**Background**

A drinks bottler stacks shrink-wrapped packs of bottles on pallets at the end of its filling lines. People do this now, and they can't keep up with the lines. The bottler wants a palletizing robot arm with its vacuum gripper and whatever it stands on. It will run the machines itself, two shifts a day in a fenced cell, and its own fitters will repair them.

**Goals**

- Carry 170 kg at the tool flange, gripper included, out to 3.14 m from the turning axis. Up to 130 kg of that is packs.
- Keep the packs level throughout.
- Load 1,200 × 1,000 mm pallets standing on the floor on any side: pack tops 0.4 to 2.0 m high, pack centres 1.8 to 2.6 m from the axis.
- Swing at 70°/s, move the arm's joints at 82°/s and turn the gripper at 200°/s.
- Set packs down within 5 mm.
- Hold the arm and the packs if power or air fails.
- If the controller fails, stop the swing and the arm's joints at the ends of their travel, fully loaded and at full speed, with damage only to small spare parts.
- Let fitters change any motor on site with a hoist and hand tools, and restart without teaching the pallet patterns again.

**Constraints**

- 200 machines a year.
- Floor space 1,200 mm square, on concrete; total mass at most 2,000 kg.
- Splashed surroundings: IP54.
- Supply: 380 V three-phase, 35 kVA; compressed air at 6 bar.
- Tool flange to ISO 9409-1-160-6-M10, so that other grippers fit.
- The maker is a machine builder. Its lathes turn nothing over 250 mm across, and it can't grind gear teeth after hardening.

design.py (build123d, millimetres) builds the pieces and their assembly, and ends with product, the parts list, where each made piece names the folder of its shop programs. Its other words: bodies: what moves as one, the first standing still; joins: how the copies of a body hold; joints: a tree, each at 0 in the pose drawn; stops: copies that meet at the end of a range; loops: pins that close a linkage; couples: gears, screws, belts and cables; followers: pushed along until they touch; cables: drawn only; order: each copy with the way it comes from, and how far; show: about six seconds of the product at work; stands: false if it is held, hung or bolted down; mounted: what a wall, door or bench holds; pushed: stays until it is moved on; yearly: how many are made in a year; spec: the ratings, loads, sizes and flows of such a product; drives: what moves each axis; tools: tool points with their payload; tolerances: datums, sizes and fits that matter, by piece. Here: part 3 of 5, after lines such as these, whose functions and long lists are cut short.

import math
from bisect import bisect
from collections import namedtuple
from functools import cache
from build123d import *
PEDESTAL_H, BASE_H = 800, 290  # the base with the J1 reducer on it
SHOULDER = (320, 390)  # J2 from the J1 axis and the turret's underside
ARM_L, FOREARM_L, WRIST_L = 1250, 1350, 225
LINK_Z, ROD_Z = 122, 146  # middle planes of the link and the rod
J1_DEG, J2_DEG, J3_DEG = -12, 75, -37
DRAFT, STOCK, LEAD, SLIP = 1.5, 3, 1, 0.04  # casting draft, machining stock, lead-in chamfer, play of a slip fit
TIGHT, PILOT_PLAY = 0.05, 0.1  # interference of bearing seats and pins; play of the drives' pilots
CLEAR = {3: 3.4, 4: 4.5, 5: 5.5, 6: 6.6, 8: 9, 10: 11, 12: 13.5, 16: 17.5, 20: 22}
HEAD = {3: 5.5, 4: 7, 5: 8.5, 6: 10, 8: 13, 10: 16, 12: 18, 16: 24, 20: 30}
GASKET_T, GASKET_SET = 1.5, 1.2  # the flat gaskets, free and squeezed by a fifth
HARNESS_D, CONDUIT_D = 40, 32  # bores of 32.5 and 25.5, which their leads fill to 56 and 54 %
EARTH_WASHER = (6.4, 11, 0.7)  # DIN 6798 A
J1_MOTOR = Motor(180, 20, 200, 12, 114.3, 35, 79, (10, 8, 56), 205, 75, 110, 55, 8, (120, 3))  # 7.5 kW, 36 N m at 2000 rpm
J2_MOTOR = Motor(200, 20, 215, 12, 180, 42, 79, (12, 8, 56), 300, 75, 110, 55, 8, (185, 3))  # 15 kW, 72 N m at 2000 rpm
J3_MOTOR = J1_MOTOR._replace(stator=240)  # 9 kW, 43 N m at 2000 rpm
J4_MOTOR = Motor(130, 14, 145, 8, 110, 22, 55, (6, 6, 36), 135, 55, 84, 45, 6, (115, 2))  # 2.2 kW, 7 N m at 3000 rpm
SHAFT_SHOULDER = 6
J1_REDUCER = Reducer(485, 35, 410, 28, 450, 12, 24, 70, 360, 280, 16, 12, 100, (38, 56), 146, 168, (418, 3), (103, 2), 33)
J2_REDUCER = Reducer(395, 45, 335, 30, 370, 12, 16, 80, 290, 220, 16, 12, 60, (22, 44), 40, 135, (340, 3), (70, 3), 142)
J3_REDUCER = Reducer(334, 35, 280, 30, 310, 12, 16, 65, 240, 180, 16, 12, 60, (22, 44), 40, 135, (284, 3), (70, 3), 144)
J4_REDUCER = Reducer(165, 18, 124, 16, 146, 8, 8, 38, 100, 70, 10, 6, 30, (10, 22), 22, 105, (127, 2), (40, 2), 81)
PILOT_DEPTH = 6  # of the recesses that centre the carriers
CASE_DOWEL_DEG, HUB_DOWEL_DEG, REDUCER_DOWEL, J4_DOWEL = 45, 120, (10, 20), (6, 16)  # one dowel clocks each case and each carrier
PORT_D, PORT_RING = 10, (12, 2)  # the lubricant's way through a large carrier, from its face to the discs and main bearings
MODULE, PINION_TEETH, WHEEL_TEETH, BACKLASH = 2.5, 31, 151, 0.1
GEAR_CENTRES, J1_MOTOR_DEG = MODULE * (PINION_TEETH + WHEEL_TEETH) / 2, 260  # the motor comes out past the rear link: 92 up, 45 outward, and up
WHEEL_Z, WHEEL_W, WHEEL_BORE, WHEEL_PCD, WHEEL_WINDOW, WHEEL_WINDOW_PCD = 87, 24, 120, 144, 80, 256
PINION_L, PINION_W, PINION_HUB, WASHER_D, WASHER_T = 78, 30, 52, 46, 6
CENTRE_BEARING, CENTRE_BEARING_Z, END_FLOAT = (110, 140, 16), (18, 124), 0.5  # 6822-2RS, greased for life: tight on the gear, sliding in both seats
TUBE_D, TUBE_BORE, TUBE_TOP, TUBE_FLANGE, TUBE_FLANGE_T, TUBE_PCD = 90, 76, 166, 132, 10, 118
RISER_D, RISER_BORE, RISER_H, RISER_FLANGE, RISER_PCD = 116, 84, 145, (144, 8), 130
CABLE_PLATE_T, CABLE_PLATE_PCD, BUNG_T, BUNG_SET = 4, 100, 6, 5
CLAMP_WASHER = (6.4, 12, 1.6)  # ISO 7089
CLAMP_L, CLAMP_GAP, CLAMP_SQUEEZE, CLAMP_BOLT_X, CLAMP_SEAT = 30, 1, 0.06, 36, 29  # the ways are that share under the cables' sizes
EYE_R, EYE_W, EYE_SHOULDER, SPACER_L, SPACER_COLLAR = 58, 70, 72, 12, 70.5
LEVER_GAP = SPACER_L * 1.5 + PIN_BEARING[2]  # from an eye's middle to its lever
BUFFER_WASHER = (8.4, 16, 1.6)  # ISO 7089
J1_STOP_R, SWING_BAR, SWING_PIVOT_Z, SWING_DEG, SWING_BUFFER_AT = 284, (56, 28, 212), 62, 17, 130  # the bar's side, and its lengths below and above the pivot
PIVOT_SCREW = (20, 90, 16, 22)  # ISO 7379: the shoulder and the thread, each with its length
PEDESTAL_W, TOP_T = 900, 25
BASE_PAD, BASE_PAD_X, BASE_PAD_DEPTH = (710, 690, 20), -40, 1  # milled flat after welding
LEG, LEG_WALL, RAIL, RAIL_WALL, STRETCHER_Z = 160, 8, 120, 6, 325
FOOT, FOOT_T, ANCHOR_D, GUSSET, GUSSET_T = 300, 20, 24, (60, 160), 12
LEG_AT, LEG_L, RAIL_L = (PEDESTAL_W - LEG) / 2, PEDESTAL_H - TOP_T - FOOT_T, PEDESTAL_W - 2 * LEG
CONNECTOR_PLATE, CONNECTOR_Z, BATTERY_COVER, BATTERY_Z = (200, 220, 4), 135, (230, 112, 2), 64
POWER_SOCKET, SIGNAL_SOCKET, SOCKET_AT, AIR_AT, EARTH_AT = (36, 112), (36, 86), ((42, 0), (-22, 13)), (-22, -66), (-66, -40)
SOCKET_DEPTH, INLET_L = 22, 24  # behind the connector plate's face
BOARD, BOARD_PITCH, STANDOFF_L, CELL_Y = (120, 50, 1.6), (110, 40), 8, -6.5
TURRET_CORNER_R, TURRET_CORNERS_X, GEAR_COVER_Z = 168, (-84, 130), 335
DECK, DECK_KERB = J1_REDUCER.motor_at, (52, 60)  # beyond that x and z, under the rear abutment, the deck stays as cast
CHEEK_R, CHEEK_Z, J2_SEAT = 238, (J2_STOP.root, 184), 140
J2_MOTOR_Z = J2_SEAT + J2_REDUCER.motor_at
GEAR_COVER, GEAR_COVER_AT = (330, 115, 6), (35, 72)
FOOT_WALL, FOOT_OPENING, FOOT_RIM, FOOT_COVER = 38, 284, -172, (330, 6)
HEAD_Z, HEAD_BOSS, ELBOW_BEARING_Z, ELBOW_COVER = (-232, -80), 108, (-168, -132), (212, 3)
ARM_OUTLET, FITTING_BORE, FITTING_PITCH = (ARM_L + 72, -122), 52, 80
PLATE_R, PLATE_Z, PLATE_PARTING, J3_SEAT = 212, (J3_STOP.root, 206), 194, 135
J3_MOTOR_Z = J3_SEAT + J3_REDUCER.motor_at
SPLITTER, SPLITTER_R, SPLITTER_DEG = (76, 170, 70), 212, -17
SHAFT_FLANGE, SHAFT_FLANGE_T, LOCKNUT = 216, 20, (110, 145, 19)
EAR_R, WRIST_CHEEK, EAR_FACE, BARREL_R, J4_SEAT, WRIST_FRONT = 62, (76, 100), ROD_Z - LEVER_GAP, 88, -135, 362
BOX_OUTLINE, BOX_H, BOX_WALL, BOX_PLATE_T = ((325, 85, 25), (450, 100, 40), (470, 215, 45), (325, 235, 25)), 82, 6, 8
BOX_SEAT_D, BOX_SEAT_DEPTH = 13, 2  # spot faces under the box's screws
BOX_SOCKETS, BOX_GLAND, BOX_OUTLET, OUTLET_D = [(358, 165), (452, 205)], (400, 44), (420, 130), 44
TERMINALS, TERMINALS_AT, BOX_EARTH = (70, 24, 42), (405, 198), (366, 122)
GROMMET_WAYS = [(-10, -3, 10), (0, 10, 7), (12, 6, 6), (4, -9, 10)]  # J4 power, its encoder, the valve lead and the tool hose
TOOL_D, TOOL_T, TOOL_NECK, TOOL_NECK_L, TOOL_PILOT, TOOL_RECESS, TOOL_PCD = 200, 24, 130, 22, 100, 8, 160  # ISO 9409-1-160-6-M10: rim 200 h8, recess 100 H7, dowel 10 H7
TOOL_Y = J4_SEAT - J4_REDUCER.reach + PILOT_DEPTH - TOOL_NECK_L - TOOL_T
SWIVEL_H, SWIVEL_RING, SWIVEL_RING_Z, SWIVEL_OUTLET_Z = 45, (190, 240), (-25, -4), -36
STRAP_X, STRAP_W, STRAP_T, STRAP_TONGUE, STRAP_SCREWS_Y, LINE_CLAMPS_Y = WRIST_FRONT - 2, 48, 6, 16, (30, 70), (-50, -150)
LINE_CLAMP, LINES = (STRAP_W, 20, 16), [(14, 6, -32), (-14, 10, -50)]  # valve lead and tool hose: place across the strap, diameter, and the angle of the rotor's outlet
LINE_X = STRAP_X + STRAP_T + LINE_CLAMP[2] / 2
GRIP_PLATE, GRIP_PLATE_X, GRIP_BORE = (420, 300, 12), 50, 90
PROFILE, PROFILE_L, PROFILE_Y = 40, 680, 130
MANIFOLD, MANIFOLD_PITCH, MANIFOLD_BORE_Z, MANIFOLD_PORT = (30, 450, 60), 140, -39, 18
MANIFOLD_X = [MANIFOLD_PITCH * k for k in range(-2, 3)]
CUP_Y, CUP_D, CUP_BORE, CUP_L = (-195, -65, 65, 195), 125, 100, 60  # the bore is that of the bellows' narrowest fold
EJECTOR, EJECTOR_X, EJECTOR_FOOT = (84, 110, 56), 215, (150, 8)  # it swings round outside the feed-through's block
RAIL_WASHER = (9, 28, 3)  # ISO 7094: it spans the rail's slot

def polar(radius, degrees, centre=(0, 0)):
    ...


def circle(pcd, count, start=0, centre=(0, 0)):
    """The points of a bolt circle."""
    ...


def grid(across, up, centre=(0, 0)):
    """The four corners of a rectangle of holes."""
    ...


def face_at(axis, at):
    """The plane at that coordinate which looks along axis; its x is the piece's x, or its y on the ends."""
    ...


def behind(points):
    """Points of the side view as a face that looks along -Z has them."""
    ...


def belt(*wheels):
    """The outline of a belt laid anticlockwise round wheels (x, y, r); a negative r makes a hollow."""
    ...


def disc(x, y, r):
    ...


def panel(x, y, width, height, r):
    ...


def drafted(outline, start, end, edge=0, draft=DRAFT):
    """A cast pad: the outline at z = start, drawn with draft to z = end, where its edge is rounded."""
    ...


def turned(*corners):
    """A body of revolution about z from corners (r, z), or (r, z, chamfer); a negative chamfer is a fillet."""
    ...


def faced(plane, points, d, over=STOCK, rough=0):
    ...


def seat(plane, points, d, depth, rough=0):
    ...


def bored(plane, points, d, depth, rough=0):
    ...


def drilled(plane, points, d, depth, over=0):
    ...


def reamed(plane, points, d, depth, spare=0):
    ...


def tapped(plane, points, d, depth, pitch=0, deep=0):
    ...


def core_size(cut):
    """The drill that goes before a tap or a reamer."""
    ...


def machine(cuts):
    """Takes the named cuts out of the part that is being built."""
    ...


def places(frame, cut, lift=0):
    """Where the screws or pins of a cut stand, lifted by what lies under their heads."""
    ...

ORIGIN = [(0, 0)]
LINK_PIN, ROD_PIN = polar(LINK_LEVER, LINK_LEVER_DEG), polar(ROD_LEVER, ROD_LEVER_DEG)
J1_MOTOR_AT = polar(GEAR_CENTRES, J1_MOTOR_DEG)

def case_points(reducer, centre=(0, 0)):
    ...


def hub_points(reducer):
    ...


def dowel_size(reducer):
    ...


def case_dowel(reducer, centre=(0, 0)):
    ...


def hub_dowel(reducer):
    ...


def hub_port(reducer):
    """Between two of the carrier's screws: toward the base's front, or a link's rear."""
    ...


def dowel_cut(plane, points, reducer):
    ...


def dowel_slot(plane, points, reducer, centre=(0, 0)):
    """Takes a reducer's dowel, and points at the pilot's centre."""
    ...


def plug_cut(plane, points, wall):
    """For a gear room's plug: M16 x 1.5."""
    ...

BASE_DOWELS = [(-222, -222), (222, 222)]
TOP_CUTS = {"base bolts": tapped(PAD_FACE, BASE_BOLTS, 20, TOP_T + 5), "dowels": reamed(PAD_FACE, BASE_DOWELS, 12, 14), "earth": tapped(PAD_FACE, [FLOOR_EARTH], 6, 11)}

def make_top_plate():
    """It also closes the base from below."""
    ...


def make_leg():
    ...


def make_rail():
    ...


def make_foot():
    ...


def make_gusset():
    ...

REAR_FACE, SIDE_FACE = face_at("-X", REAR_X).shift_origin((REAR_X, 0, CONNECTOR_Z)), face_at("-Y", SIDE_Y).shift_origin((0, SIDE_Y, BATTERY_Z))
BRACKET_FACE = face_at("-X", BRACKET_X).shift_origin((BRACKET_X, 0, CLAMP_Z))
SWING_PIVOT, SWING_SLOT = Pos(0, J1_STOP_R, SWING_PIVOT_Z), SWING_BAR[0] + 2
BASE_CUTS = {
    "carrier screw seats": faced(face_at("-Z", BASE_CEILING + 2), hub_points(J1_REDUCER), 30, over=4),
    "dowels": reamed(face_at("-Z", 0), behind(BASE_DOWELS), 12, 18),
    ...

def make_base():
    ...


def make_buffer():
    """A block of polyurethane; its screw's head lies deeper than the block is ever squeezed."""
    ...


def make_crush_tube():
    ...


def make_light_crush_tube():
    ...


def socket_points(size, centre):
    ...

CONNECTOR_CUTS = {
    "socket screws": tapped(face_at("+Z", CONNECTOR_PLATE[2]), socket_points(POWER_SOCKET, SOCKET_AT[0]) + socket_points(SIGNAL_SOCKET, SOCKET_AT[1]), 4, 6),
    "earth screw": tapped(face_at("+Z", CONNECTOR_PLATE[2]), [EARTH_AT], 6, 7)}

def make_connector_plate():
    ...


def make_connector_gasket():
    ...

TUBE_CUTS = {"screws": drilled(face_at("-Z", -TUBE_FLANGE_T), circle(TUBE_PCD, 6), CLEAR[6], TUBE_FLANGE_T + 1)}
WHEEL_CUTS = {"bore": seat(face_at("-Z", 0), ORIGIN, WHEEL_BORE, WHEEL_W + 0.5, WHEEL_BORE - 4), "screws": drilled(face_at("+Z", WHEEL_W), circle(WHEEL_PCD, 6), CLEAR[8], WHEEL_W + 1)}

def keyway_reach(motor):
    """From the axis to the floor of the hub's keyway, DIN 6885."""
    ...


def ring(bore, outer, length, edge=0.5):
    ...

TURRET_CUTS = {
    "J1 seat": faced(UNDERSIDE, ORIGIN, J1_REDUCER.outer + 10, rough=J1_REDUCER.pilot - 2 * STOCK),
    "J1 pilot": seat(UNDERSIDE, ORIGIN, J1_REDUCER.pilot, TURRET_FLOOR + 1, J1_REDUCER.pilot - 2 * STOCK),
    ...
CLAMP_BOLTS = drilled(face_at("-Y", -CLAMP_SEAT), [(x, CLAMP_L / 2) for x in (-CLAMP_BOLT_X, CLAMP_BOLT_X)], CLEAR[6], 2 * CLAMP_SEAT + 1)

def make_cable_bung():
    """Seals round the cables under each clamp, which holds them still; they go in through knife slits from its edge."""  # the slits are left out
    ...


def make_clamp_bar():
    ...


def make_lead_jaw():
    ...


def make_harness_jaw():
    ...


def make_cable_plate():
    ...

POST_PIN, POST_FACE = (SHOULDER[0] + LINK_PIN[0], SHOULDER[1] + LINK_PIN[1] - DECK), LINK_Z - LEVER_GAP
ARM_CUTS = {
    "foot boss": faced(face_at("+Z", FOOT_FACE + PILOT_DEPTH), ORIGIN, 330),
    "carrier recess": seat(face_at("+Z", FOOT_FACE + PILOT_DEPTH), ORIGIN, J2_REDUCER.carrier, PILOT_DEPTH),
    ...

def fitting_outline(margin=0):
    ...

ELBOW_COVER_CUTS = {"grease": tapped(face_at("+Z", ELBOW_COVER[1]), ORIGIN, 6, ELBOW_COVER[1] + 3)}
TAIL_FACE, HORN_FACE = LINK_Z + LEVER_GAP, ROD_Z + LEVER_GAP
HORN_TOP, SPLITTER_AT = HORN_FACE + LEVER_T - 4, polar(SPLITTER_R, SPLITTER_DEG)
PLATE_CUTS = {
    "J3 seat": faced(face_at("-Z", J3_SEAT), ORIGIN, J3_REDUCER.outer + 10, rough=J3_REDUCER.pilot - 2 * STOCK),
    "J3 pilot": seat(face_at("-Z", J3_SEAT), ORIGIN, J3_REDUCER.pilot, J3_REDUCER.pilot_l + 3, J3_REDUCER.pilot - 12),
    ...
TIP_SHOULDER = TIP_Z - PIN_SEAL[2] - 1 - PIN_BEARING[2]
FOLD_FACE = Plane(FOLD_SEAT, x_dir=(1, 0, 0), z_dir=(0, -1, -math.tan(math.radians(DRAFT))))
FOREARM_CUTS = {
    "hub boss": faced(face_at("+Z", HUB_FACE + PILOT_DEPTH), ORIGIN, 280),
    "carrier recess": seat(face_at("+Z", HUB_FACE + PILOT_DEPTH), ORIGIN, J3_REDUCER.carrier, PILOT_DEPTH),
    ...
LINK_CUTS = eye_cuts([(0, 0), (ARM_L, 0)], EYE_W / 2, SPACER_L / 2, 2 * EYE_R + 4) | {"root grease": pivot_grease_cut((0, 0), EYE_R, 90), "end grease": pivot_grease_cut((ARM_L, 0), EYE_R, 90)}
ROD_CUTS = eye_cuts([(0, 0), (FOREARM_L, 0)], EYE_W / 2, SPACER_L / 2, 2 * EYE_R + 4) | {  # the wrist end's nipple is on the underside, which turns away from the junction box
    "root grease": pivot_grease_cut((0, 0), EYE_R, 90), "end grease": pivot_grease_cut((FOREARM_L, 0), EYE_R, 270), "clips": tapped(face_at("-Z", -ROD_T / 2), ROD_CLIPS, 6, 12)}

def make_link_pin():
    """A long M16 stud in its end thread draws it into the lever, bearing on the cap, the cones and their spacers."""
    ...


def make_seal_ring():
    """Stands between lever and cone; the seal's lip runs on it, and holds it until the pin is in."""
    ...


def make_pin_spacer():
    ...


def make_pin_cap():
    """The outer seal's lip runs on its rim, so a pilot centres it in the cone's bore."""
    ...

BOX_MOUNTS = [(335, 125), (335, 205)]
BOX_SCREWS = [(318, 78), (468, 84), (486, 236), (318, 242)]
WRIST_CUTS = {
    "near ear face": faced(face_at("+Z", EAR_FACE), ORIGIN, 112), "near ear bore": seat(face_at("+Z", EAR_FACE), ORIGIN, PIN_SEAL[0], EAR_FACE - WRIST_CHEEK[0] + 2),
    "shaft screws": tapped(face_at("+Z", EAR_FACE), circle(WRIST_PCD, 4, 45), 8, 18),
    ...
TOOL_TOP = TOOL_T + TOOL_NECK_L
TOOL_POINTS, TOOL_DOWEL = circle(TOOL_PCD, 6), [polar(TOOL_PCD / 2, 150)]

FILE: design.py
TOOL_CUTS = {
    "screw pockets": bored(face_at("-Z", TOOL_RECESS), hub_points(J4_REDUCER), 18, 20 - TOOL_RECESS),
    "carrier screws": drilled(face_at("-Z", 20), hub_points(J4_REDUCER), CLEAR[10], TOOL_TOP - PILOT_DEPTH - 19),
    "tool screws": tapped(face_at("-Z", 0), TOOL_POINTS, 10, TOOL_T + 3), "dowel": reamed(face_at("-Z", 0), behind(TOOL_DOWEL), 10, 12, spare=2),
    "gauge hole": reamed(face_at("-Z", 0), behind(case_dowel(J4_REDUCER)), J4_DOWEL[0], TOOL_T + 1, spare=2),  # in line with the case's, which lies under its dowel
    "grease outlet": plug_cut(face_at("-Z", TOOL_RECESS), ORIGIN, TOOL_TOP - PILOT_DEPTH - TOOL_RECESS),
    "dowel slot": dowel_slot(face_at("+Z", TOOL_TOP - PILOT_DEPTH), hub_dowel(J4_REDUCER), J4_REDUCER)}


def tool_flange_blank():
    recess, pilot, bore = J4_REDUCER.carrier / 2, TOOL_PILOT / 2, core_size(TOOL_CUTS["grease outlet"]) / 2
    return turned((bore, TOOL_RECESS), (pilot, TOOL_RECESS), (pilot, 0, LEAD), (TOOL_D / 2, 0, LEAD), (TOOL_D / 2, TOOL_T, LEAD), (TOOL_NECK / 2, TOOL_T), (TOOL_NECK / 2, TOOL_TOP, LEAD),
                  (recess, TOOL_TOP, LEAD), (recess, TOOL_TOP - PILOT_DEPTH), (bore, TOOL_TOP - PILOT_DEPTH))


def make_tool_flange():
    with BuildPart() as flange:
        add(tool_flange_blank())
        machine(TOOL_CUTS)
    return flange.part


# The strap's x runs up the wrist's front.
STRAP_CUTS = {"clamp screws": tapped(face_at("+Z", STRAP_T), [(y, 0) for y in LINE_CLAMPS_Y], 6, STRAP_T + 3)}


def strap_blank():
    (tip, shoulder), top = [TOOL_Y + z + 3 for z in SWIVEL_RING_Z], STRAP_SCREWS_Y[1] + 14
    with BuildPart() as strap:
        with BuildSketch():
            add(panel((top + shoulder) / 2, 0, top - shoulder, STRAP_W, 8))
            add(panel(shoulder, 0, 2 * (shoulder - tip), STRAP_TONGUE, 4))
            with Locations(*[(y, 0) for y in STRAP_SCREWS_Y]):
                Circle(CLEAR[8] / 2, mode=Mode.SUBTRACT)
        extrude(amount=STRAP_T)
    return strap.part


def make_torque_strap():
    """Its tongue stands in the slot of the feed-through's ring, and the hose and the lead are clamped down its face."""
    with BuildPart() as strap:
        add(strap_blank())
        machine(STRAP_CUTS)
    return strap.part


# The plate has z = 0 on its outer face, and the junction box on its rim.
BOX_PLATE_CUTS = {"box screws": tapped(face_at("+Z", 0), BOX_SCREWS, 6, BOX_PLATE_T + 3), "terminal screws": tapped(face_at("+Z", 0), circle(TERMINALS[0] + 12, 2, 0, TERMINALS_AT), 4, BOX_PLATE_T + 2),
                  "earth": tapped(face_at("+Z", 0), [BOX_EARTH], 6, BOX_PLATE_T + 3)}
BOX_ROOF = max(y + r for _, y, r in BOX_OUTLINE)
BOX_SEAT = face_at("+Z", BOX_H - BOX_SEAT_DEPTH)
BOX_CUTS = {"screw seats": faced(BOX_SEAT, BOX_SCREWS, BOX_SEAT_D, over=BOX_SEAT_DEPTH), "screws": drilled(BOX_SEAT, BOX_SCREWS, CLEAR[6], BOX_H),
            "sockets": tapped(face_at("+Z", BOX_H), BOX_SOCKETS, 20, BOX_WALL + 4, pitch=1.5),
            "gland": tapped(face_at("+Y", BOX_ROOF), [(BOX_GLAND[0], -BOX_GLAND[1])], CONDUIT_D, BOX_WALL + 6, pitch=1.5)}


def box_plate_blank():
    with BuildPart() as plate:
        with BuildSketch():
            add(belt(*BOX_OUTLINE))
            with Locations(*BOX_MOUNTS):
                Circle(CLEAR[8] / 2, mode=Mode.SUBTRACT)
            add(disc(*BOX_OUTLET, OUTLET_D / 2), mode=Mode.SUBTRACT)
        extrude(amount=-BOX_PLATE_T)
    return plate.part


def make_box_plate():
    with BuildPart() as plate:
        add(box_plate_blank())
        machine(BOX_PLATE_CUTS)
    return plate.part


def box_inside():
    return belt(*[(x, y, r - BOX_WALL) for x, y, r in BOX_OUTLINE])


def box_bosses():
    outward = [math.degrees(math.atan2(point[1] - corner[1], point[0] - corner[0])) for point, corner in zip(BOX_SCREWS, BOX_OUTLINE)]
    return [belt((*point, 11), (*polar(22, turn, point), 18)) for point, turn in zip(BOX_SCREWS, outward)]


def make_box_gasket():
    with BuildPart() as gasket:
        with BuildSketch():
            add(belt(*BOX_OUTLINE))
            add(box_inside().cut(*box_bosses()), mode=Mode.SUBTRACT)
            with Locations(*BOX_SCREWS):
                Circle(CLEAR[6] / 2, mode=Mode.SUBTRACT)
        extrude(amount=GASKET_T)
    return gasket.part


def box_room(beyond=0):
    """The hollow between the four screw bosses; the core goes on beyond the rim."""
    with BuildPart() as room:
        add(drafted(box_inside(), -STOCK, BOX_H - BOX_WALL, 4))
        for boss in box_bosses():
            add(drafted(boss, BOX_H, -2 * STOCK), mode=Mode.SUBTRACT)
        if beyond:
            extrude(room.faces().sort_by(Axis.Z)[0], beyond, taper=DRAFT)
    return room.part


def box_casting():
    return drafted(belt(*BOX_OUTLINE), -STOCK, BOX_H, 9) - box_room()


def make_junction_box():
    with BuildPart() as box:
        add(box_casting())
        split(bisect_by=face_at("-Z", 0), keep=Keep.BOTTOM)
        machine(BOX_CUTS)
    return box.part


# ================================================================ gripper
GRIP_SCREWS, EJECTOR_SCREWS = [(x, y) for x in MANIFOLD_X[1:-1] for y in (-PROFILE_Y, PROFILE_Y)], circle(EJECTOR_FOOT[0] - 20, 2, 90, (EJECTOR_X, 0))
GRIP_CUTS = {"pilot": seat(face_at("+Z", 0), ORIGIN, GRIP_BORE, GRIP_PLATE[2] + 0.5, GRIP_BORE - 4), "tool screws": drilled(face_at("+Z", 0), TOOL_POINTS, CLEAR[10], GRIP_PLATE[2] + 1),
             "dowel": reamed(face_at("+Z", 0), TOOL_DOWEL, 10, 7), "frame screws": drilled(face_at("+Z", 0), GRIP_SCREWS, CLEAR[8], GRIP_PLATE[2] + 1),
             "ejector screws": tapped(face_at("+Z", 0), EJECTOR_SCREWS, 6, GRIP_PLATE[2] + 2), "gauge way": drilled(face_at("+Z", 0), case_dowel(J4_REDUCER), CLEAR[8], GRIP_PLATE[2] + 1)}
PROFILE_CUTS = {"screws": drilled(face_at("+Z", PROFILE / 2), [(x, 0) for x in MANIFOLD_X], CLEAR[8], PROFILE + 1)}
MANIFOLD_CUTS = {
    **{name: tapped(face_at(side, at), [(0, way * MANIFOLD_BORE_Z)], MANIFOLD_PORT, 14, pitch=1.5, deep=MANIFOLD[1] / 2 + 2) for name, side, at, way in (("far end", "+Y", MANIFOLD[1] / 2, -1), ("near end", "-Y", -MANIFOLD[1] / 2, 1))},
    "cups": tapped(face_at("-Z", -MANIFOLD[2]), [(0, y) for y in CUP_Y], 12, 20, deep=21), "frame screws": tapped(face_at("+Z", 0), [(0, -PROFILE_Y), (0, PROFILE_Y)], 8, 18)}


def grip_plate_blank():
    with BuildPart() as plate:
        with BuildSketch():
            add(panel(GRIP_PLATE_X, 0, *GRIP_PLATE[:2], 15))
            Circle(GRIP_CUTS["pilot"].rough / 2, mode=Mode.SUBTRACT)
        extrude(amount=-GRIP_PLATE[2])
    return plate.part


def make_gripper_plate():
    with BuildPart() as plate:
        add(grip_plate_blank())
        machine(GRIP_CUTS)
    return plate.part


def make_centring_ring():
    """Pressed into the gripper plate; its head is the spigot that enters the feed-through's recess."""
    bore, shank, spigot, low = GRIP_BORE / 2 - 10, (GRIP_BORE + 1.6 * TIGHT) / 2, (TOOL_PILOT - SLIP) / 2, 1 - GRIP_PLATE[2]
    return turned((bore, low, 0.5), (shank, low, LEAD), (shank, 0), (spigot, 0), (spigot, PILOT_DEPTH, LEAD), (bore, PILOT_DEPTH, 0.5))


def profile_outline():
    """40 x 40 extrusion with a slot of 8 in each side."""
    h = PROFILE / 2
    side = [(h, -h), (h, -4), (h - 4, -4), (h - 4, -10), (h - 7, -10), (h - 12, -5), (h - 12, 5), (h - 7, 10), (h - 4, 10), (h - 4, 4), (h, 4)]
    return [point for turn in ((1, 0), (0, 1), (-1, 0), (0, -1)) for point in [(u * turn[0] - v * turn[1], u * turn[1] + v * turn[0]) for u, v in side]]


def make_gripper_rail():
    with BuildPart() as rail:
        with BuildSketch(Plane.YZ):
            Polygon(*profile_outline(), align=None)
        extrude(amount=PROFILE_L / 2, both=True)
        machine(PROFILE_CUTS)
    return rail.part


def make_manifold():
    """A cross bar whose bore joins four cups to one hose."""
    with BuildPart() as bar:
        Box(*MANIFOLD, align=(Align.CENTER, Align.CENTER, Align.MAX))
        machine(MANIFOLD_CUTS)
    return bar.part


# ================================================================ bought parts
@cache
def make_cap_screw(d, length):
    with BuildPart() as screw:
        add(turned((0, -length), (d / 2, -length, 0.6), (d / 2, 0), (HEAD[d] / 2, 0), (HEAD[d] / 2, d, d / 10), (0, d)))
        with BuildSketch(Plane.XY.offset(d)):
            RegularPolygon({3: 2.5, 4: 3, 6: 5, 8: 6, 10: 8, 12: 10, 16: 14, 20: 17}[d] / 2, 6, major_radius=False)
        extrude(amount=-0.55 * d, mode=Mode.SUBTRACT)
    return screw.part


def make_pivot_screw():
    d, length, thread, thread_l = PIVOT_SCREW
    with BuildPart() as screw:
        add(turned((0, -length - thread_l), (thread / 2, -length - thread_l, 1), (thread / 2, -length), (d / 2, -length, 0.5), (d / 2, 0), (HEAD[d] / 2, 0), (HEAD[d] / 2, 14, 1), (0, 14)))
        with BuildSketch(Plane.XY.offset(14)):
            RegularPolygon(5, 6, major_radius=False)
        extrude(amount=-8, mode=Mode.SUBTRACT)
    return screw.part


@cache
def make_button_screw(length):
    """M6."""
    with BuildPart() as screw:
        with BuildSketch(Plane.XZ):
            with BuildLine():
                Polyline((2.4, 3.3), (0, 3.3), (0, -length), (2.4, -length), (3, 0.6 - length), (3, 0), (5.25, 0), (5.25, 0.5))
                RadiusArc((5.25, 0.5), (2.4, 3.3), -5.6)
            make_face()
        revolve(axis=Axis.Z)
        with BuildSketch(Plane.XY.offset(3.3)):
            RegularPolygon(2, 6, major_radius=False)
        extrude(amount=-2.1, mode=Mode.SUBTRACT)
    return screw.part


@cache
def make_dowel(d, length):
    return turned((0, 0), (d / 2, 0, 1), (d / 2, length, 1), (0, length))


def make_standoff():
    return turned((1.5, 0), (2.1, 0), (2.1, STANDOFF_L), (1.5, STANDOFF_L))


@cache
def make_o_ring(bore, cord):
    return Solid.make_torus((bore + cord) / 2, cord / 2)


def ring_groove(bore, cord):
    """A face groove from z = 0 up, which squeezes its O-ring by a fifth."""
    return turned((bore / 2 - 0.2, 0), (bore / 2 + 1.25 * cord, 0), (bore / 2 + 1.25 * cord, 0.8 * cord), (bore / 2 - 0.2, 0.8 * cord))


@cache
def make_lip_seal(bore, outer, width):
    r, skin = bore / 2, outer / 2 + 0.1
    return turned((r + 2, 0), (skin, 0), (skin, width, 0.5), (outer / 2 - 2.5, width), (outer / 2 - 2.5, 2.5), (r + 4, 2.5), (r + 3, width - 1), (r - 0.2, width - 2.5))


def raceway(bore, outer, width, z):
    """The radius at which a tapered roller bearing's rollers meet its cup, z from the cup's back."""
    return outer / 2 - (outer - bore) / 6 + z * (outer - bore) / 8 / width


@cache
def make_bearing_cup(bore, outer, width, cup):
    return turned((raceway(bore, outer, width, 0), 0), (outer / 2, 0, 1), (outer / 2, cup), (raceway(bore, outer, width, cup), cup))


@cache
def make_bearing_cone(bore, outer, width, cup):
    """With its rollers and cage."""
    rib = bore / 2 + (outer - bore) / 6
    rollers = [(raceway(bore, outer, width, z) - 0.04, z) for z in (1, width - 3)]
    return turned((bore / 2, 0, 0.5), (rib, 0), (rib, 1), *rollers, (rib + 2, width - 2), (rib + 2, width), (bore / 2, width, -bore / 40))


def make_ball_inner_ring():
    bore, outer, width = CENTRE_BEARING
    with BuildPart() as inner:
        add(ring(bore, bore + 10, width))
        with Locations((0, 0, width / 2)):
            Torus((bore + outer) / 4, 4.5)
    return inner.part


def make_ball_outer_ring():
    """With its two seals."""
    bore, outer, width = CENTRE_BEARING
    with BuildPart() as race:
        add(ring(outer - 10, outer, width))
        with Locations((0, 0, width / 2)):
            Torus((bore + outer) / 4, 4.55, mode=Mode.SUBTRACT)
        add([Pos(0, 0, z) * plain_washer(bore + 10.1, outer - 9, 1.5) for z in (1, width - 2.5)])
    return race.part


def make_locknut():
    bore, outer, width = LOCKNUT
    with BuildPart() as nut:
        add(turned((bore / 2, 0), (outer / 2, 0, 1), (outer / 2, width, 5), (bore / 2, width)))
        with PolarLocations(outer / 2, 4):
            Box(8, 10, 2 * width + 2, mode=Mode.SUBTRACT)
    return nut.part


# A motor's z runs from its flange's face to its encoder; its sockets look along +x.
def motor_body(motor):
    """Square, with the corners cut back so that a driver reaches the flange's screws."""
    side, corner = motor.square - 4, motor.pcd - HEAD[motor.screw] - 6
    return Rectangle(side, side, mode=Mode.PRIVATE) & Rectangle(corner, corner, rotation=45, mode=Mode.PRIVATE)


def power_socket_at(motor):
    return motor.square / 2 + 24, 0, motor.stator - 32


def encoder_socket_at(motor):
    return motor.cap_d / 2 + 18, 0, motor.stator + motor.brake + motor.cap_l / 2 - 4

@cache
def make_motor_stator(motor):
    outline, journal, drum, side = motor_body(motor), motor.shaft / 2 + 5.05, motor.square * 0.27 + 0.6, motor.square / 2 - 2
    spigot = (motor.spigot - PILOT_PLAY) / 2
    with BuildPart() as stator:
        with BuildSketch():
            RectangleRounded(motor.square, motor.square, 14)
            with Locations(*circle(motor.pcd, 4, 45)):
                Circle(CLEAR[motor.screw] / 2, mode=Mode.SUBTRACT)
        extrude(amount=motor.flange)
        add(turned((0, -4), (spigot, -4, 0.8), (spigot, 0), (0, 0)))
        extrude(Pos(0, 0, motor.flange) * outline, motor.stator - motor.flange)
        for turn in (90, 180, 270):  # cooling grooves
            add([Rot(0, 0, turn) * Solid.make_box(3, 4, motor.stator - 2 * motor.flange - 10, Plane((side - 3, k * side / 7 - 2, motor.flange + 12))) for k in (-2, -1, 0, 1, 2)], mode=Mode.SUBTRACT)
        x, _, z = power_socket_at(motor)
        extrude(face_at("+X", side - 1) * panel(0, z, 42, 42, 5), 9)
        extrude(face_at("+X", side) * disc(0, z, 16), x - side)
        ends = motor.flange + 6, motor.stator - 16
        add(turned((0, -4), (journal, -4), (journal, ends[0]), (side - 14, ends[0]), (side - 14, ends[0] + 8), (drum, ends[0] + 8), (drum, ends[1] - 8), (side - 14, ends[1] - 8), (side - 14, ends[1]),
                   (journal, ends[1]), (journal, motor.stator), (0, motor.stator)), mode=Mode.SUBTRACT)
        add(ring_groove(*motor.ring), mode=Mode.SUBTRACT)
    return stator.part


def key_shape(motor):
    """Form A, lying in the shaft on its +x side."""
    width, height, length = motor.key
    middle = -(motor.shaft_l + SHAFT_SHOULDER) / 2
    return Solid.extrude(face_at("+X", keyway_reach(motor) - 0.3 - height) * belt((0, middle - (length - width) / 2, width / 2), (0, middle + (length - width) / 2, width / 2)), (height, 0, 0))


def make_key(motor):
    return key_shape(motor)


@cache
def make_motor_rotor(motor):
    r, journal, drum, plate = motor.shaft / 2, motor.shaft / 2 + 5, motor.square * 0.27, motor.stator + 14
    back = motor.stator + motor.brake
    with BuildPart() as rotor:
        add(turned((0, -motor.shaft_l), (r, -motor.shaft_l, 1), (r, -SHAFT_SHOULDER), (journal, -SHAFT_SHOULDER), (journal, motor.flange + 6.1), (drum - 12, motor.flange + 6.1), (drum, motor.flange + 16),
                   (drum, motor.stator - 26), (drum - 12, motor.stator - 16.1), (journal, motor.stator - 16.1), (journal, plate), (drum + 8, plate), (drum + 8, plate + 6), (10, plate + 6),
                   (10, back + 10), (26, back + 10), (26, back + 12), (0, back + 12)))
        add(key_shape(motor), mode=Mode.SUBTRACT)
        machine({"end screw": tapped(face_at("-Z", -motor.shaft_l), ORIGIN, motor.end_screw, 28)})
    return rotor.part


@cache
def make_motor_brake(motor):
    """Springs close it on the rotor's disc; 24 V opens it."""
    outline, room = motor_body(motor), motor.square * 0.27 + 10
    with BuildPart() as brake:
        extrude(outline, motor.brake)
        chamfer(brake.faces().sort_by(Axis.Z)[-1].edges(), 6)
        add(turned((0, 0), (room, 0), (room, 20.3), (11, 20.3), (11, motor.brake), (0, motor.brake)), mode=Mode.SUBTRACT)
    return brake.part


@cache
def make_motor_encoder(motor):
    r, z = motor.cap_d / 2, encoder_socket_at(motor)[2] - motor.stator - motor.brake
    with BuildPart() as cap:
        add(turned((r - 4, 0), (r, 0), (r - 2, motor.cap_l, -10), (0, motor.cap_l), (0, 14), (30, 14), (30, 2), (r - 4, 2)))
        extrude(face_at("+X", r - 8) * disc(0, z, 11), 26)
    return cap.part


@cache
def make_encoder_lid():
    return turned((0, 0), (27, 0), (27, 3, 1.5), (0, 3))


def pin_ring(reducer):
    """Where the case's ring of pins reaches in between the carrier's two flanges: radius, from z, to z."""
    return 0.45 * reducer.carrier, -0.55 * reducer.reach, reducer.gears[0] * 0.1


@cache
def make_reducer_case(reducer):
    bore, (pins, low, high), nose, pilot = reducer.carrier / 2 + 0.5, pin_ring(reducer), 12 - reducer.reach, (reducer.pilot - PILOT_PLAY) / 2
    with BuildPart() as case:
        add(turned((bore, nose), (pilot, nose, 2), (pilot, -reducer.flange), (reducer.outer / 2, -reducer.flange, 1.5), (reducer.outer / 2, 0, 1), (pilot, 0),
                   (pilot, reducer.pilot_l, 1), (bore, reducer.pilot_l), (bore, high), (pins + 0.05, high), (pins + 0.05, low), (bore, low)))
        add(Rot(180, 0, 0) * ring_groove(*reducer.ring), mode=Mode.SUBTRACT)
        machine({"screws": drilled(Plane.XY, case_points(reducer), CLEAR[reducer.screw], reducer.flange + 1), "dowel": dowel_cut(Plane.XY, case_dowel(reducer), reducer)})
        if reducer is J4_REDUCER:
            machine({"gauge hole": reamed(face_at("-Z", -reducer.flange), behind(case_dowel(reducer)), J4_DOWEL[0], 5)})
    return case.part


def carrier_threads(reducer):
    cuts = {"hub": tapped(face_at("-Z", -reducer.reach), hub_points(reducer), reducer.hub_screw, 2 * reducer.hub_screw)}
    return cuts | ({"tube": tapped(face_at("-Z", -reducer.reach), TUBE_CUTS["screws"].points, 6, 14)} if reducer is J1_REDUCER else {})


@cache
def make_reducer_carrier(reducer):
    """With its two cycloid discs, and three crankshafts whose spur gears stand round the input gear."""
    r, (pins, low, high), top = (reducer.carrier - PILOT_PLAY) / 2, pin_ring(reducer), reducer.gears[0] - 4
    crank, middle, face = (r - 6 + reducer.input_d / 2) / 2, (low + high) / 2, face_at("-Z", -reducer.reach)
    with BuildPart() as carrier:
        add(turned((reducer.bore / 2, -reducer.reach), (r, -reducer.reach, 1), (r, low - 0.05), (pins, low - 0.05), (pins, middle - 0.5), (0.8 * pins, middle - 0.5), (0.8 * pins, middle + 0.5), (pins, middle + 0.5),
                   (pins, high + 0.05), (r, high + 0.05), (r, top), (reducer.bore / 2, top)))
        for point in circle(2 * crank, 3, 30):
            extrude(Pos(0, 0, top) * disc(*point, r / 9), 4)
            extrude(Pos(0, 0, reducer.gears[0]) * disc(*point, crank - reducer.input_d / 2 - 0.5), reducer.gears[1] - reducer.gears[0])
        if reducer is J1_REDUCER:
            wall, floor = (CENTRE_BEARING[1] + SLIP / 2) / 2, CENTRE_BEARING_Z[0]
            add(turned((0, floor - 2), (64, floor - 2), (64, floor), (wall, floor), (wall, top), (0, top)), mode=Mode.SUBTRACT)
        add(Pos(0, 0, -reducer.reach) * ring_groove(*reducer.hub_ring), mode=Mode.SUBTRACT)
        machine(carrier_threads(reducer) | {"dowel": dowel_cut(face, behind(hub_dowel(reducer)), reducer)})
        if reducer is not J4_REDUCER:
            (x, _), = hub_port(reducer)
            add(Pos(x, 0, -reducer.reach) * ring_groove(*PORT_RING), mode=Mode.SUBTRACT)
            machine({"port": drilled(face, [(x, 0)], PORT_D, reducer.reach + middle + 1), "to the main bearing": drilled(face_at("+X" if x > 0 else "-X", math.copysign(r, x)), [(0, 22 - reducer.reach)], 6, r - abs(x))})
    return carrier.part


def input_tip(reducer):
    return reducer.gears[0] - 2 - reducer.motor_at


@cache
def make_input_gear(reducer, motor):
    """Comes with the reducer, bored and keyed for the motor's shaft."""
    hub, neck, floor = 0.8 * motor.shaft, reducer.gears[1] + 4 - reducer.motor_at, -motor.shaft_l - 1
    with BuildPart() as gear:
        add(turned((CLEAR[motor.end_screw] / 2, input_tip(reducer)), (reducer.input_d / 2, input_tip(reducer), 1), (reducer.input_d / 2, neck), (hub, neck, 3), (hub, -SHAFT_SHOULDER, 1),
                   (motor.shaft / 2, -SHAFT_SHOULDER, 0.5), (motor.shaft / 2, floor), (CLEAR[motor.end_screw] / 2, floor)))
        with Locations((0, 0, floor)):
            Box(keyway_reach(motor), motor.key[0], -floor, align=(Align.MIN, Align.CENTER, Align.MIN), mode=Mode.SUBTRACT)
    return gear.part


CENTRE_GEAR_CUTS = {"wheel": tapped(face_at("+Z", WHEEL_Z), behind(WHEEL_CUTS["screws"].points), 8, 15)}


def make_centre_gear():
    """The J1 reducer's hollow input, with a flange for the wheel."""
    journal, (low, high), teeth, bore = (CENTRE_BEARING[0] + TIGHT / 2) / 2, CENTRE_BEARING_Z, J1_REDUCER.input_d / 2, TUBE_D / 2 + 3
    with BuildPart() as gear:
        add(turned((bore, low), (journal, low, 1), (journal, low + CENTRE_BEARING[2]), (journal + 4, low + CENTRE_BEARING[2]), (teeth, J1_REDUCER.gears[0]), (teeth, WHEEL_Z - 24), (82, WHEEL_Z - 24), (82, WHEEL_Z),
                   (WHEEL_BORE / 2, WHEEL_Z), (WHEEL_BORE / 2, high, 1), (journal, high), (journal, high + CENTRE_BEARING[2], 1), (bore, high + CENTRE_BEARING[2])))
        machine(CENTRE_GEAR_CUTS)
    return gear.part


def plain_washer(bore, outer, thickness):
    return turned((bore / 2, 0), (outer / 2, 0), (outer / 2, thickness), (bore / 2, thickness))


def make_buffer_washer():
    return plain_washer(*BUFFER_WASHER)


def make_clamp_washer():
    return plain_washer(*CLAMP_WASHER)


def make_earth_washer():
    return plain_washer(*EARTH_WASHER)  # its teeth are left out


def make_rail_washer():
    return plain_washer(*RAIL_WASHER)


@cache
def make_nut(d, flats, height):
    with BuildPart() as nut:
        with BuildSketch():
            RegularPolygon(flats / 2, 6, major_radius=False)
            Circle(d / 2, mode=Mode.SUBTRACT)
        extrude(amount=height)
    return nut.part


def threaded_hexagon(d, length, flats, height):
    with BuildPart(mode=Mode.PRIVATE) as part:
        add(turned((0, -length), (d / 2, -length, 0.6), (d / 2, 0), (0, 0)))
        with BuildSketch():
            RegularPolygon(flats / 2, 6, major_radius=False)
        extrude(amount=height)
    return part.part


@cache
def make_grease_nipple(d):
    with BuildPart() as nipple:
        add(threaded_hexagon(d, 5.5, d + 1, 4))
        add(turned((0, 4), (3.3, 4), (2.4, 8), (3.3, 10), (2, 12.5), (0, 12.5)))
    return nipple.part


def make_grease_plug():
    """Lies flush, also in the tool flange's recess."""  # its taper is left out
    with BuildPart() as plug:
        add(turned((0, -10), (8, -10, 0.6), (8, 0), (0, 0)))
        with BuildSketch():
            RegularPolygon(4, 6, major_radius=False)
        extrude(amount=-5, mode=Mode.SUBTRACT)
    return plug.part


def make_breather():
    """The air passes a filter, and leaves under the cap's rim."""
    with BuildPart() as breather:
        add(threaded_hexagon(16, 10, 22, 8))
        add(turned((0, 8), (6, 8), (6, 16), (11, 16), (11, 26, -4), (0, 26)))
        machine({"bore": drilled(face_at("-Z", -10), ORIGIN, 6, 28), "vents": drilled(face_at("+X", 6), [(0, 13)], 3, 13)})
    return breather.part


def make_manifold_plug():
    return threaded_hexagon(MANIFOLD_PORT, 10, 24, 7)


def make_hose_fitting():
    """Push-in, for hose of 10."""
    with BuildPart() as fitting:
        add(threaded_hexagon(MANIFOLD_PORT, 8, 22, 8))
        add(turned((0, 8), (9, 8), (9, 22, 1), (0, 22)))
        add(turned((0, -8), (4, -8), (4, 8), (5, 8), (5, 22), (0, 22)), mode=Mode.SUBTRACT)
    return fitting.part


def make_air_inlet():
    """Bulkhead union, push-in at both ends."""
    with BuildPart() as union:
        add(threaded_hexagon(16, INLET_L, 20, 8))
        add(turned((0, 8), (9, 8), (9, 22, 1), (0, 22)))
        add(turned((0, -INLET_L), (5, -INLET_L), (5, -8), (4, -8), (4, 8), (5, 8), (5, 22), (0, 22)), mode=Mode.SUBTRACT)
    return union.part


def make_suction_cup():
    """Bellows cup on a hollow stem, M12."""
    r, bore, lip = CUP_D / 2, CUP_BORE / 2, -CUP_L
    return turned((3, 12), (6, 12, 0.6), (6, 0), (13, 0), (13, -8), (12, -8), (12, lip + 46), (bore + 3, lip + 42), (bore + 3, lip + 34), (r - 1, lip + 23), (bore + 4, lip + 12), (r, lip + 1), (r - 2, lip),
                  (bore, lip + 11), (r - 6, lip + 23), (bore, lip + 32), (bore, lip + 36), (3, lip + 38))


EJECTOR_CUTS = {"screws": drilled(face_at("+Z", EJECTOR_FOOT[1]), circle(EJECTOR_FOOT[0] - 20, 2, 90), CLEAR[6], EJECTOR_FOOT[1] + 1),
                "ports": bored(face_at("+Y", EJECTOR[1] / 2), behind([(15 * k, 30) for k in range(-2, 3)]), 10, 12),
                **{name: bored(face_at("-Y", -EJECTOR[1] / 2), [(x, 18)], d, 12) for name, x, (_, d, _) in zip(("plug", "air"), (-20, 20), LINES)}}


def make_ejector():
    """Air goes in at its -y end, through the suction valve and the nozzles, and out at the silencer; a gallery joins the five vacuum ports in its +y end.
    Its screws pass only the solid foot."""
    (width, length, height), ports = EJECTOR, EJECTOR_CUTS["ports"]
    with BuildPart() as ejector:
        extrude(panel(0, 0, width, length, 5), height)
        extrude(panel(0, 0, width, EJECTOR_FOOT[0], 5), EJECTOR_FOOT[1])
        extrude(face_at("+X", width / 2 - 1) * disc(-20, 30, 15), 46)  # silencer
        machine(EJECTOR_CUTS)
        extrude(ports.plane.offset(-ports.depth) * belt((*ports.points[0], 4), (*ports.points[-1], 4)), -10, mode=Mode.SUBTRACT)
    return ejector.part


def swivel_outlet(line):
    """Where the lead or the hose leaves the feed-through's rotor."""
    _, d, turn = LINES[line]
    return bored(Plane((*polar(TOOL_D / 2, turn), SWIVEL_OUTLET_Z), z_dir=(*polar(1, turn), 0)), ORIGIN, d, 10)


def make_swivel_rotor():
    """Both its faces are ISO 9409-1-160-6-M10; the tool screws pass through it."""
    r, waist, spigot, bore, (low, high), floor = TOOL_D / 2, (SWIVEL_RING[0] - PILOT_PLAY) / 2, (TOOL_PILOT - SLIP) / 2, TOOL_PILOT / 2 - 6, SWIVEL_RING_Z, TOOL_RECESS - SWIVEL_H
    with BuildPart() as rotor:
        add(turned((bore, floor), (TOOL_PILOT / 2, floor), (TOOL_PILOT / 2, -SWIVEL_H, LEAD), (r, -SWIVEL_H, LEAD), (r, low - 0.1), (waist, low - 0.1), (waist, high + 0.1), (r, high + 0.1),
                   (r, 0, LEAD), (spigot, 0), (spigot, PILOT_DEPTH, LEAD), (bore, PILOT_DEPTH)))
        machine({"screws": drilled(Plane.XY, TOOL_POINTS, CLEAR[10], SWIVEL_H + 1), "gauge way": drilled(Plane.XY, case_dowel(J4_REDUCER), CLEAR[8], SWIVEL_H + 1),
                 "upper dowel": reamed(Plane.XY, TOOL_DOWEL, 10, 7), "lower dowel": reamed(face_at("-Z", -SWIVEL_H), behind(TOOL_DOWEL), 10, 12), "lead": swivel_outlet(0), "hose": swivel_outlet(1)})
    return rotor.part


def make_swivel_ring():
    """Holds the seals and brushes; its block has the plug, the push-in port, and a slot for the strap's tongue."""
    (bore, outer), (low, high), top = SWIVEL_RING, SWIVEL_RING_Z, face_at("+Z", SWIVEL_RING_Z[1])
    with BuildPart() as stator:
        add(Pos(0, 0, low) * ring(bore, outer, high - low, LEAD))
        extrude(top * panel(LINE_X - WRIST_L - 17, 0, 54, STRAP_W, 6), low - high)
        extrude(top * panel(STRAP_X + STRAP_T / 2 - WRIST_L, 0, STRAP_T + 5, STRAP_TONGUE + 0.6, 1), low - high, mode=Mode.SUBTRACT)
        machine({f"inlet {d}": bored(top, [(LINE_X - WRIST_L, -across)], d, 12) for across, d, _ in LINES})
    return stator.part


def make_line_clamp():
    """Its screw draws its two halves onto the hose and the lead."""  # the halves are drawn as one
    width, length, height = LINE_CLAMP
    with BuildPart() as clamp:
        extrude(panel(0, 0, length, width, 3), height)
        machine({"screw": drilled(face_at("+Z", height), ORIGIN, CLEAR[6], height + 1)} | {f"way {d}": bored(face_at("+X", length / 2), [(across, height / 2)], d, length + 1) for across, d, _ in LINES})
    return clamp.part


@cache
def make_panel_socket(size):
    """Heavy-duty rectangular socket, keyed, in a bulkhead housing."""
    with BuildPart() as socket:
        extrude(panel(0, 0, size[0] + 8, size[1] + 30, 4), 5)
        extrude(panel(0, 0, size[0] + 8, size[1] + 6, 5), 28)
        extrude(panel(0, 0, size[0] - 2, size[1] - 2, 3), -SOCKET_DEPTH)
        extrude(Pos(0, 0, 14) * belt((-size[0] / 2 + 3, -size[1] / 2 + 3, 3), (size[0] / 2 - 3, -size[1] / 2 + 3, 3), (size[0] / 2 - 10, size[1] / 2 - 10, 10), (-size[0] / 2 + 3, size[1] / 2 - 3, 3)), 14, mode=Mode.SUBTRACT)
        machine({"screws": drilled(face_at("+Z", 5), socket_points(size, (0, 0)), CLEAR[4], 6)})
    return socket.part


def make_round_socket():
    return turned((0, -8), (10, -8, 0.6), (10, 0), (20, 0), (20, 5), (16, 5), (16, 22, 1.5), (11, 22), (11, 12), (0, 12))


def make_conduit_gland():
    with BuildPart() as gland:
        add(threaded_hexagon(CONDUIT_D, 8, 42, 8))
        add(turned((0, 8), (20, 8), (20, 34, 2), (0, 34)))
        add(turned((0, -8), (13, -8), (13, 2), (CONDUIT_D / 2 + 0.25, 2), (CONDUIT_D / 2 + 0.25, 34), (0, 34)), mode=Mode.SUBTRACT)
    return gland.part


def make_terminal_block():
    """Plug-in terminals, at which the signal tail's 24 V wires part for the valves and the tool sockets; J4's own leads pass it unbroken."""
    length, width, height = TERMINALS
    with BuildPart() as block:
        extrude(panel(0, 0, length + 24, width, 3), 5)
        extrude(panel(0, 0, length, width, 2), height)
        machine({"screws": drilled(face_at("+Z", 5), circle(length + 12, 2), CLEAR[4], 6)})
    return block.part


def make_grommet():
    r, low = OUTLET_D / 2 + 0.4, -BOX_PLATE_T - 2
    with BuildPart() as grommet:
        add(turned((0, low), (r, low, 1), (r, 0), (r + 4, 0), (r + 4, 3), (0, 3)))
        for x, y, d in GROMMET_WAYS:
            extrude(Pos(0, 0, low) * disc(x, y, d / 2 - 0.2), 3 - low, mode=Mode.SUBTRACT)
    return grommet.part


def make_conduit_flange():
    """Its bell-mouthed spigot lines the hole that the harness passes."""
    spigot = FITTING_BORE / 2 - 0.3
    with BuildPart() as flange:
        extrude(fitting_outline(), 6)
        add(turned((0, -8), (spigot, -8, LEAD), (spigot, 0), (spigot + 5, 0), (spigot + 5, 36, 3), (0, 36)))
        add(turned((0, -8), (spigot - 2, -8), (HARNESS_D / 2, 14), (HARNESS_D / 2, 36), (0, 36)), mode=Mode.SUBTRACT)
        machine({"screws": drilled(face_at("+Z", 6), circle(FITTING_PITCH, 2), CLEAR[6], 7)})
    return flange.part


CLIP_AT = (28, 19)  # the conduit's middle from the clip's screw


def make_conduit_clip():
    with BuildPart() as clip:
        extrude(panel(0, 9, 18, 36, 4), 2)
        extrude(face_at("+X", -9) * (disc(*CLIP_AT, CLIP_AT[1]) - disc(*CLIP_AT, CONDUIT_D / 2 + 0.25)), 18)
        machine({"screw": drilled(face_at("+Z", 2), ORIGIN, CLEAR[6], 3)})
    return clip.part


def make_splitter():
    """Moulded box in which the harness parts for the J3 motor and the wrist."""
    width, length, height = SPLITTER
    with BuildPart() as box:
        extrude(panel(0, 0, width, length, 14), height)
        fillet(box.faces().sort_by(Axis.Z)[-1].edges(), 10)
        machine({"screws": drilled(face_at("+Z", 12), circle(130, 2, 90), CLEAR[8], 13), "pockets": bored(face_at("+Z", height), circle(130, 2, 90), 16, height - 12)})
    return box.part


# ================================================================ where the links stand
FLIP, ON_GASKET = Rot(180, 0, 0), Pos(0, 0, GASKET_SET)
TOP = Pos(0, 0, PEDESTAL_H - TOP_T)
BASE = Pos(0, 0, PEDESTAL_H - BASE_PAD_DEPTH)
CARRIER = BASE * Pos(0, 0, BASE_H)
WAIST = CARRIER * Rot(0, 0, J1_DEG)
TURRET = WAIST * Rot(90, 0, 0)
J2 = TURRET * Pos(*SHOULDER)
POST = TURRET * Pos(0, DECK)
ARM = J2 * Rot(0, 0, J2_DEG)
PLATE = J2 * Pos(*polar(ARM_L, J2_DEG))
FOREARM = PLATE * Rot(0, 0, J3_DEG)
WRIST = PLATE * Pos(*polar(FOREARM_L, J3_DEG))
LINK = J2 * Pos(*LINK_PIN, LINK_Z) * Rot(0, 0, J2_DEG)
ROD = PLATE * Pos(*ROD_PIN, ROD_Z) * Rot(0, 0, J3_DEG)
BOX = WRIST * Pos(0, 0, EAR_FACE + BOX_PLATE_T)
BOX_LID = BOX * ON_GASKET
J4 = WRIST * Pos(WRIST_L, J4_SEAT) * Rot(-90, 0, 0)
TOOL = J4 * Pos(0, 0, TOOL_Y - J4_SEAT)
STRAP, GRIPPER = WRIST * face_at("+X", STRAP_X).location, TOOL * Pos(0, 0, -SWIVEL_H)
RAILS = GRIPPER * Pos(0, 0, -GRIP_PLATE[2])
MANIFOLDS = [RAILS * Pos(x, 0, -PROFILE) for x in MANIFOLD_X]
CONNECTORS, BATTERY = BASE * REAR_FACE.location * ON_GASKET, BASE * SIDE_FACE.location * ON_GASKET
STANDOFFS = BATTERY * Pos(0, 0, BATTERY_COVER[2]) * FLIP
GEAR_PAD = TURRET * Pos(*GEAR_COVER_AT, GEAR_COVER_Z)
TUBE_MOUTH, ELBOW_MOUTH = WAIST * Pos(0, 0, DECK), ARM * Pos(ARM_L, 0, HEAD_Z[0]) * FLIP
RISER, CABLE_BRACKET = TUBE_MOUTH * ON_GASKET, BASE * BRACKET_FACE.location
BUNGS = [RISER * Pos(0, 0, RISER_H), CABLE_BRACKET * FLIP * Rot(0, 0, 90)]  # each cable keeps its place in the bundle round the bend between them
CLAMPS = [place * Pos(0, 0, BUNG_SET) for place in BUNGS]
CLAMP_HEADS = [place for clamp in CLAMPS for place in places(clamp, CLAMP_BOLTS)]
CLAMP_NUTS = [place * Pos(0, 0, -2 * CLAMP_SEAT) * FLIP for place in CLAMP_HEADS]
STOP_BAR = BASE * SWING_PIVOT * Rot(0, SWING_DEG, 0)
FOOT_PLATE = ARM * Pos(0, 0, FOOT_RIM) * FLIP
FLANGES = [FOOT_PLATE * Pos(0, 0, FOOT_COVER[1]), ARM * Pos(*ARM_OUTLET, HEAD_Z[0]) * Rot(0, 0, 30) * FLIP]
SPLITTER_BOX = PLATE * Pos(*SPLITTER_AT, PLATE_Z[1] + 4) * Rot(0, 0, SPLITTER_DEG)
EJECTOR_BOX = GRIPPER * Pos(EJECTOR_X, 0)
CENTRE_GEAR = WAIST * Rot(0, 0, J1_MOTOR_DEG)
CORNERS = [Rot(0, 0, turn) for turn in range(0, 360, 90)]

# Each axis: its reducer, motor, and the places of the case, the carrier, the motor and its rotor.
Drive = namedtuple("Drive", "reducer motor case carrier stator rotor")
J1_STATOR, J2_STATOR = WAIST * Pos(*J1_MOTOR_AT, DECK), J2 * Pos(0, 0, J2_MOTOR_Z) * Rot(0, 0, 180)
J3_STATOR, J4_STATOR = PLATE * Pos(0, 0, J3_MOTOR_Z), J4 * Pos(0, 0, J4_REDUCER.motor_at) * Rot(0, 0, 90)
D1 = Drive(J1_REDUCER, J1_MOTOR, WAIST, CARRIER, J1_STATOR * Rot(0, 0, 180), J1_STATOR * Rot(0, 0, J1_MOTOR_DEG - 180 + 180 / PINION_TEETH))
D2 = Drive(J2_REDUCER, J2_MOTOR, J2 * Pos(0, 0, J2_SEAT), ARM * Pos(0, 0, J2_SEAT), J2_STATOR, J2_STATOR)
D3 = Drive(J3_REDUCER, J3_MOTOR, PLATE * Pos(0, 0, J3_SEAT), FOREARM * Pos(0, 0, J3_SEAT), J3_STATOR, J3_STATOR)
D4 = Drive(J4_REDUCER, J4_MOTOR, J4, J4, J4_STATOR, J4_STATOR)
DRIVES = {"J1": D1, "J2": D2, "J3": D3, "J4": D4}
PINION = D1.rotor * Pos(0, 0, -SHAFT_SHOULDER - PINION_L)

# The four pins: on the post, the elbow plate's tail and horn, and the wrist's lug.
PINS = [POST * Pos(*POST_PIN, POST_FACE), PLATE * Pos(*LINK_PIN, TAIL_FACE) * FLIP, PLATE * Pos(*ROD_PIN, HORN_FACE) * FLIP, WRIST * Pos(*ROD_PIN, EAR_FACE)]
EYES = [(pin * Pos(0, 0, LEVER_GAP), SPACER_L / 2) for pin in PINS] + [(WRIST, TIP_SHOULDER)]
BEARINGS = [eye * turn * Pos(0, 0, shoulder) for eye, shoulder in EYES for turn in (FLIP, Rot())]
ELBOW_BEARINGS = [FOREARM * Pos(0, 0, ELBOW_BEARING_Z[1]), FOREARM * Pos(0, 0, ELBOW_BEARING_Z[0]) * FLIP]
# J1's reducer and gears run in oil, filled at the deck up to the level plug and drained under the carrier; the 4.5 l of air above it breathe through the deck.
# On J2 to J4 the grease goes in on one side of the reducer and out on the other.
INLETS = places(ARM, ARM_CUTS["grease inlet"]) + places(FOREARM, FOREARM_CUTS["grease inlet"]) + places(WRIST, WRIST_CUTS["grease inlet"])
PLUGS = [*places(BASE, BASE_CUTS["oil drain"]), *places(TURRET, TURRET_CUTS["oil filler"]), *places(TURRET, TURRET_CUTS["grease outlet"]),
         *places(PLATE, PLATE_CUTS["grease outlet"]), *places(TOOL, TOOL_CUTS["grease outlet"]), *places(TURRET, TURRET_CUTS["oil level"]),
         *places(TURRET, TURRET_CUTS["grease drain"]), *places(PLATE, PLATE_CUTS["grease drain"])]
NIPPLES = [place for frame, cuts in ((LINK, LINK_CUTS), (ROD, ROD_CUTS)) for name in ("root grease", "end grease") for place in places(frame, cuts[name])]
NIPPLES += places(FOREARM, FOREARM_CUTS["tip grease"]) + places(ELBOW_MOUTH * ON_GASKET, ELBOW_COVER_CUTS["grease"])
STOPS = [place for frame, cuts in ((TURRET, TURRET_CUTS), (PLATE, PLATE_CUTS), (BASE, BASE_CUTS)) for k in (1, 2) for place in places(frame, cuts[f"buffer screw {k}"])] + [FOREARM * FOLD_FACE.location]
BONDS = places(TOP, TOP_CUTS["earth"]) + places(BOX, BOX_PLATE_CUTS["earth"]) + places(PLATE, PLATE_CUTS["earth"])
STUD, ON_WASHER = [*places(CONNECTORS, CONNECTOR_CUTS["earth screw"]), CONNECTORS * Pos(*EARTH_AT) * FLIP], Pos(0, 0, EARTH_WASHER[2])
OUTER_SCREWS = [RAILS * Pos(*point) for point in grid(2 * MANIFOLD_X[-1], 2 * PROFILE_Y)]
CLIPS = places(ROD, ROD_CUTS["clips"])


def brake_place(drive):
    return drive.stator * Pos(0, 0, drive.motor.stator)


def encoder_place(drive):
    return brake_place(drive) * Pos(0, 0, drive.motor.brake)


def case_screws(drive):
    return [drive.case * Pos(*point, -drive.reducer.flange) * FLIP for point in case_points(drive.reducer)]


def motor_screws(drive):
    return [drive.stator * Pos(*point, drive.motor.flange) for point in circle(drive.motor.pcd, 4, 45)]


def motor_ring_place(drive):
    return drive.stator * Pos(0, 0, 0.4 * drive.motor.ring[1])


def hub_ring_place(drive):
    return drive.carrier * Pos(0, 0, 0.4 * drive.reducer.hub_ring[1] - drive.reducer.reach)


def case_ring_place(drive):
    return drive.case * Pos(0, 0, -0.4 * drive.reducer.ring[1])


def port_ring_place(drive):
    return drive.carrier * Pos(*hub_port(drive.reducer)[0], 0.4 * PORT_RING[1] - drive.reducer.reach)


def dowel_places(drive):
    """The case's dowel, and the carrier's."""
    half = dowel_size(drive.reducer)[1] / 2
    return [drive.case * Pos(*case_dowel(drive.reducer)[0], -half), drive.carrier * Pos(*hub_dowel(drive.reducer)[0], -drive.reducer.reach - half)]


if __name__ == "__main__":
    foot, leg, rail, gusset = make_foot(), make_leg(), make_rail(), make_gusset()
    pin, spacer, cap, seal_ring, washer = make_link_pin(), make_pin_spacer(), make_pin_cap(), make_seal_ring(), make_rail_washer()
    buffer, buffer_washer, bung, cable_plate = make_buffer(), make_buffer_washer(), make_cable_bung(), make_cable_plate()
    tube, light_tube, line_clamp = make_crush_tube(), make_light_crush_tube(), make_line_clamp()
    clamp_bar, lead_jaw, harness_jaw, clamp_washer = make_clamp_bar(), make_lead_jaw(), make_harness_jaw(), make_clamp_washer()
    plug, standoff, flange, clip, socket = make_grease_plug(), make_standoff(), make_conduit_flange(), make_conduit_clip(), make_round_socket()
    profile, manifold, cup, fitting, blind = make_gripper_rail(), make_manifold(), make_suction_cup(), make_hose_fitting(), make_manifold_plug()

    inner_ring, outer_ring, toothed = make_ball_inner_ring(), make_ball_outer_ring(), make_earth_washer()
    assembly = Compound(children=[
        *[turn * Pos(LEG_AT, LEG_AT) * foot for turn in CORNERS],  # Foot
        *[turn * Pos(LEG_AT, LEG_AT, FOOT_T + LEG_L / 2) * Rot(0, 0, 180) * leg for turn in CORNERS],  # Leg
        *[turn * Pos(LEG_AT, 0, z) * Rot(90, 0, 0) * Rot(0, 0, 180) * rail for z in (STRETCHER_Z, PEDESTAL_H - TOP_T - RAIL / 2) for turn in CORNERS],  # Rail
        *[turn * Pos(LEG_AT, LEG_AT, FOOT_T) * side * Pos(LEG / 2, GUSSET_T / 2) * Rot(90, 0, 0) * gusset for turn in CORNERS for side in CORNERS[:2]],  # Gusset
        TOP * make_top_plate(),  # Top plate-1
        *[BASE * Pos(*point, -14) * make_dowel(12, 28) for point in BASE_DOWELS],  # Dowel
        BASE * make_base(),  # Base-1
        *[place * make_cap_screw(20, 50) for place in places(BASE, BASE_CUTS["bolts"])],  # Base bolt
        BASE * REAR_FACE.location * make_connector_gasket(),  # Connector gasket-1
        CONNECTORS * make_connector_plate(),  # Connector plate-1
        *[place * make_button_screw(12) for place in places(BASE, BASE_CUTS["connector plate screws"], GASKET_SET + CONNECTOR_PLATE[2])],  # Connector plate screw
        CONNECTORS * Pos(*SOCKET_AT[0], CONNECTOR_PLATE[2]) * make_panel_socket(POWER_SOCKET),  # Power socket-1
        CONNECTORS * Pos(*SOCKET_AT[1], CONNECTOR_PLATE[2]) * make_panel_socket(SIGNAL_SOCKET),  # Signal socket-1
        *[place * make_cap_screw(4, 10) for place in places(CONNECTORS, CONNECTOR_CUTS["socket screws"], 5)],  # Socket screw
        STUD[0] * ON_WASHER * make_cap_screw(6, 16),  # Earth screw-1
        STUD[1] * ON_WASHER * make_nut(6, 10, 5.2),  # Earth nut-1
        *[place * ON_WASHER * make_cap_screw(6, 8) for place in BONDS],  # Bonding screw
        *[place * toothed for place in BONDS + STUD],  # Toothed washer
        CONNECTORS * Pos(*AIR_AT, CONNECTOR_PLATE[2]) * make_air_inlet(),  # Air inlet-1
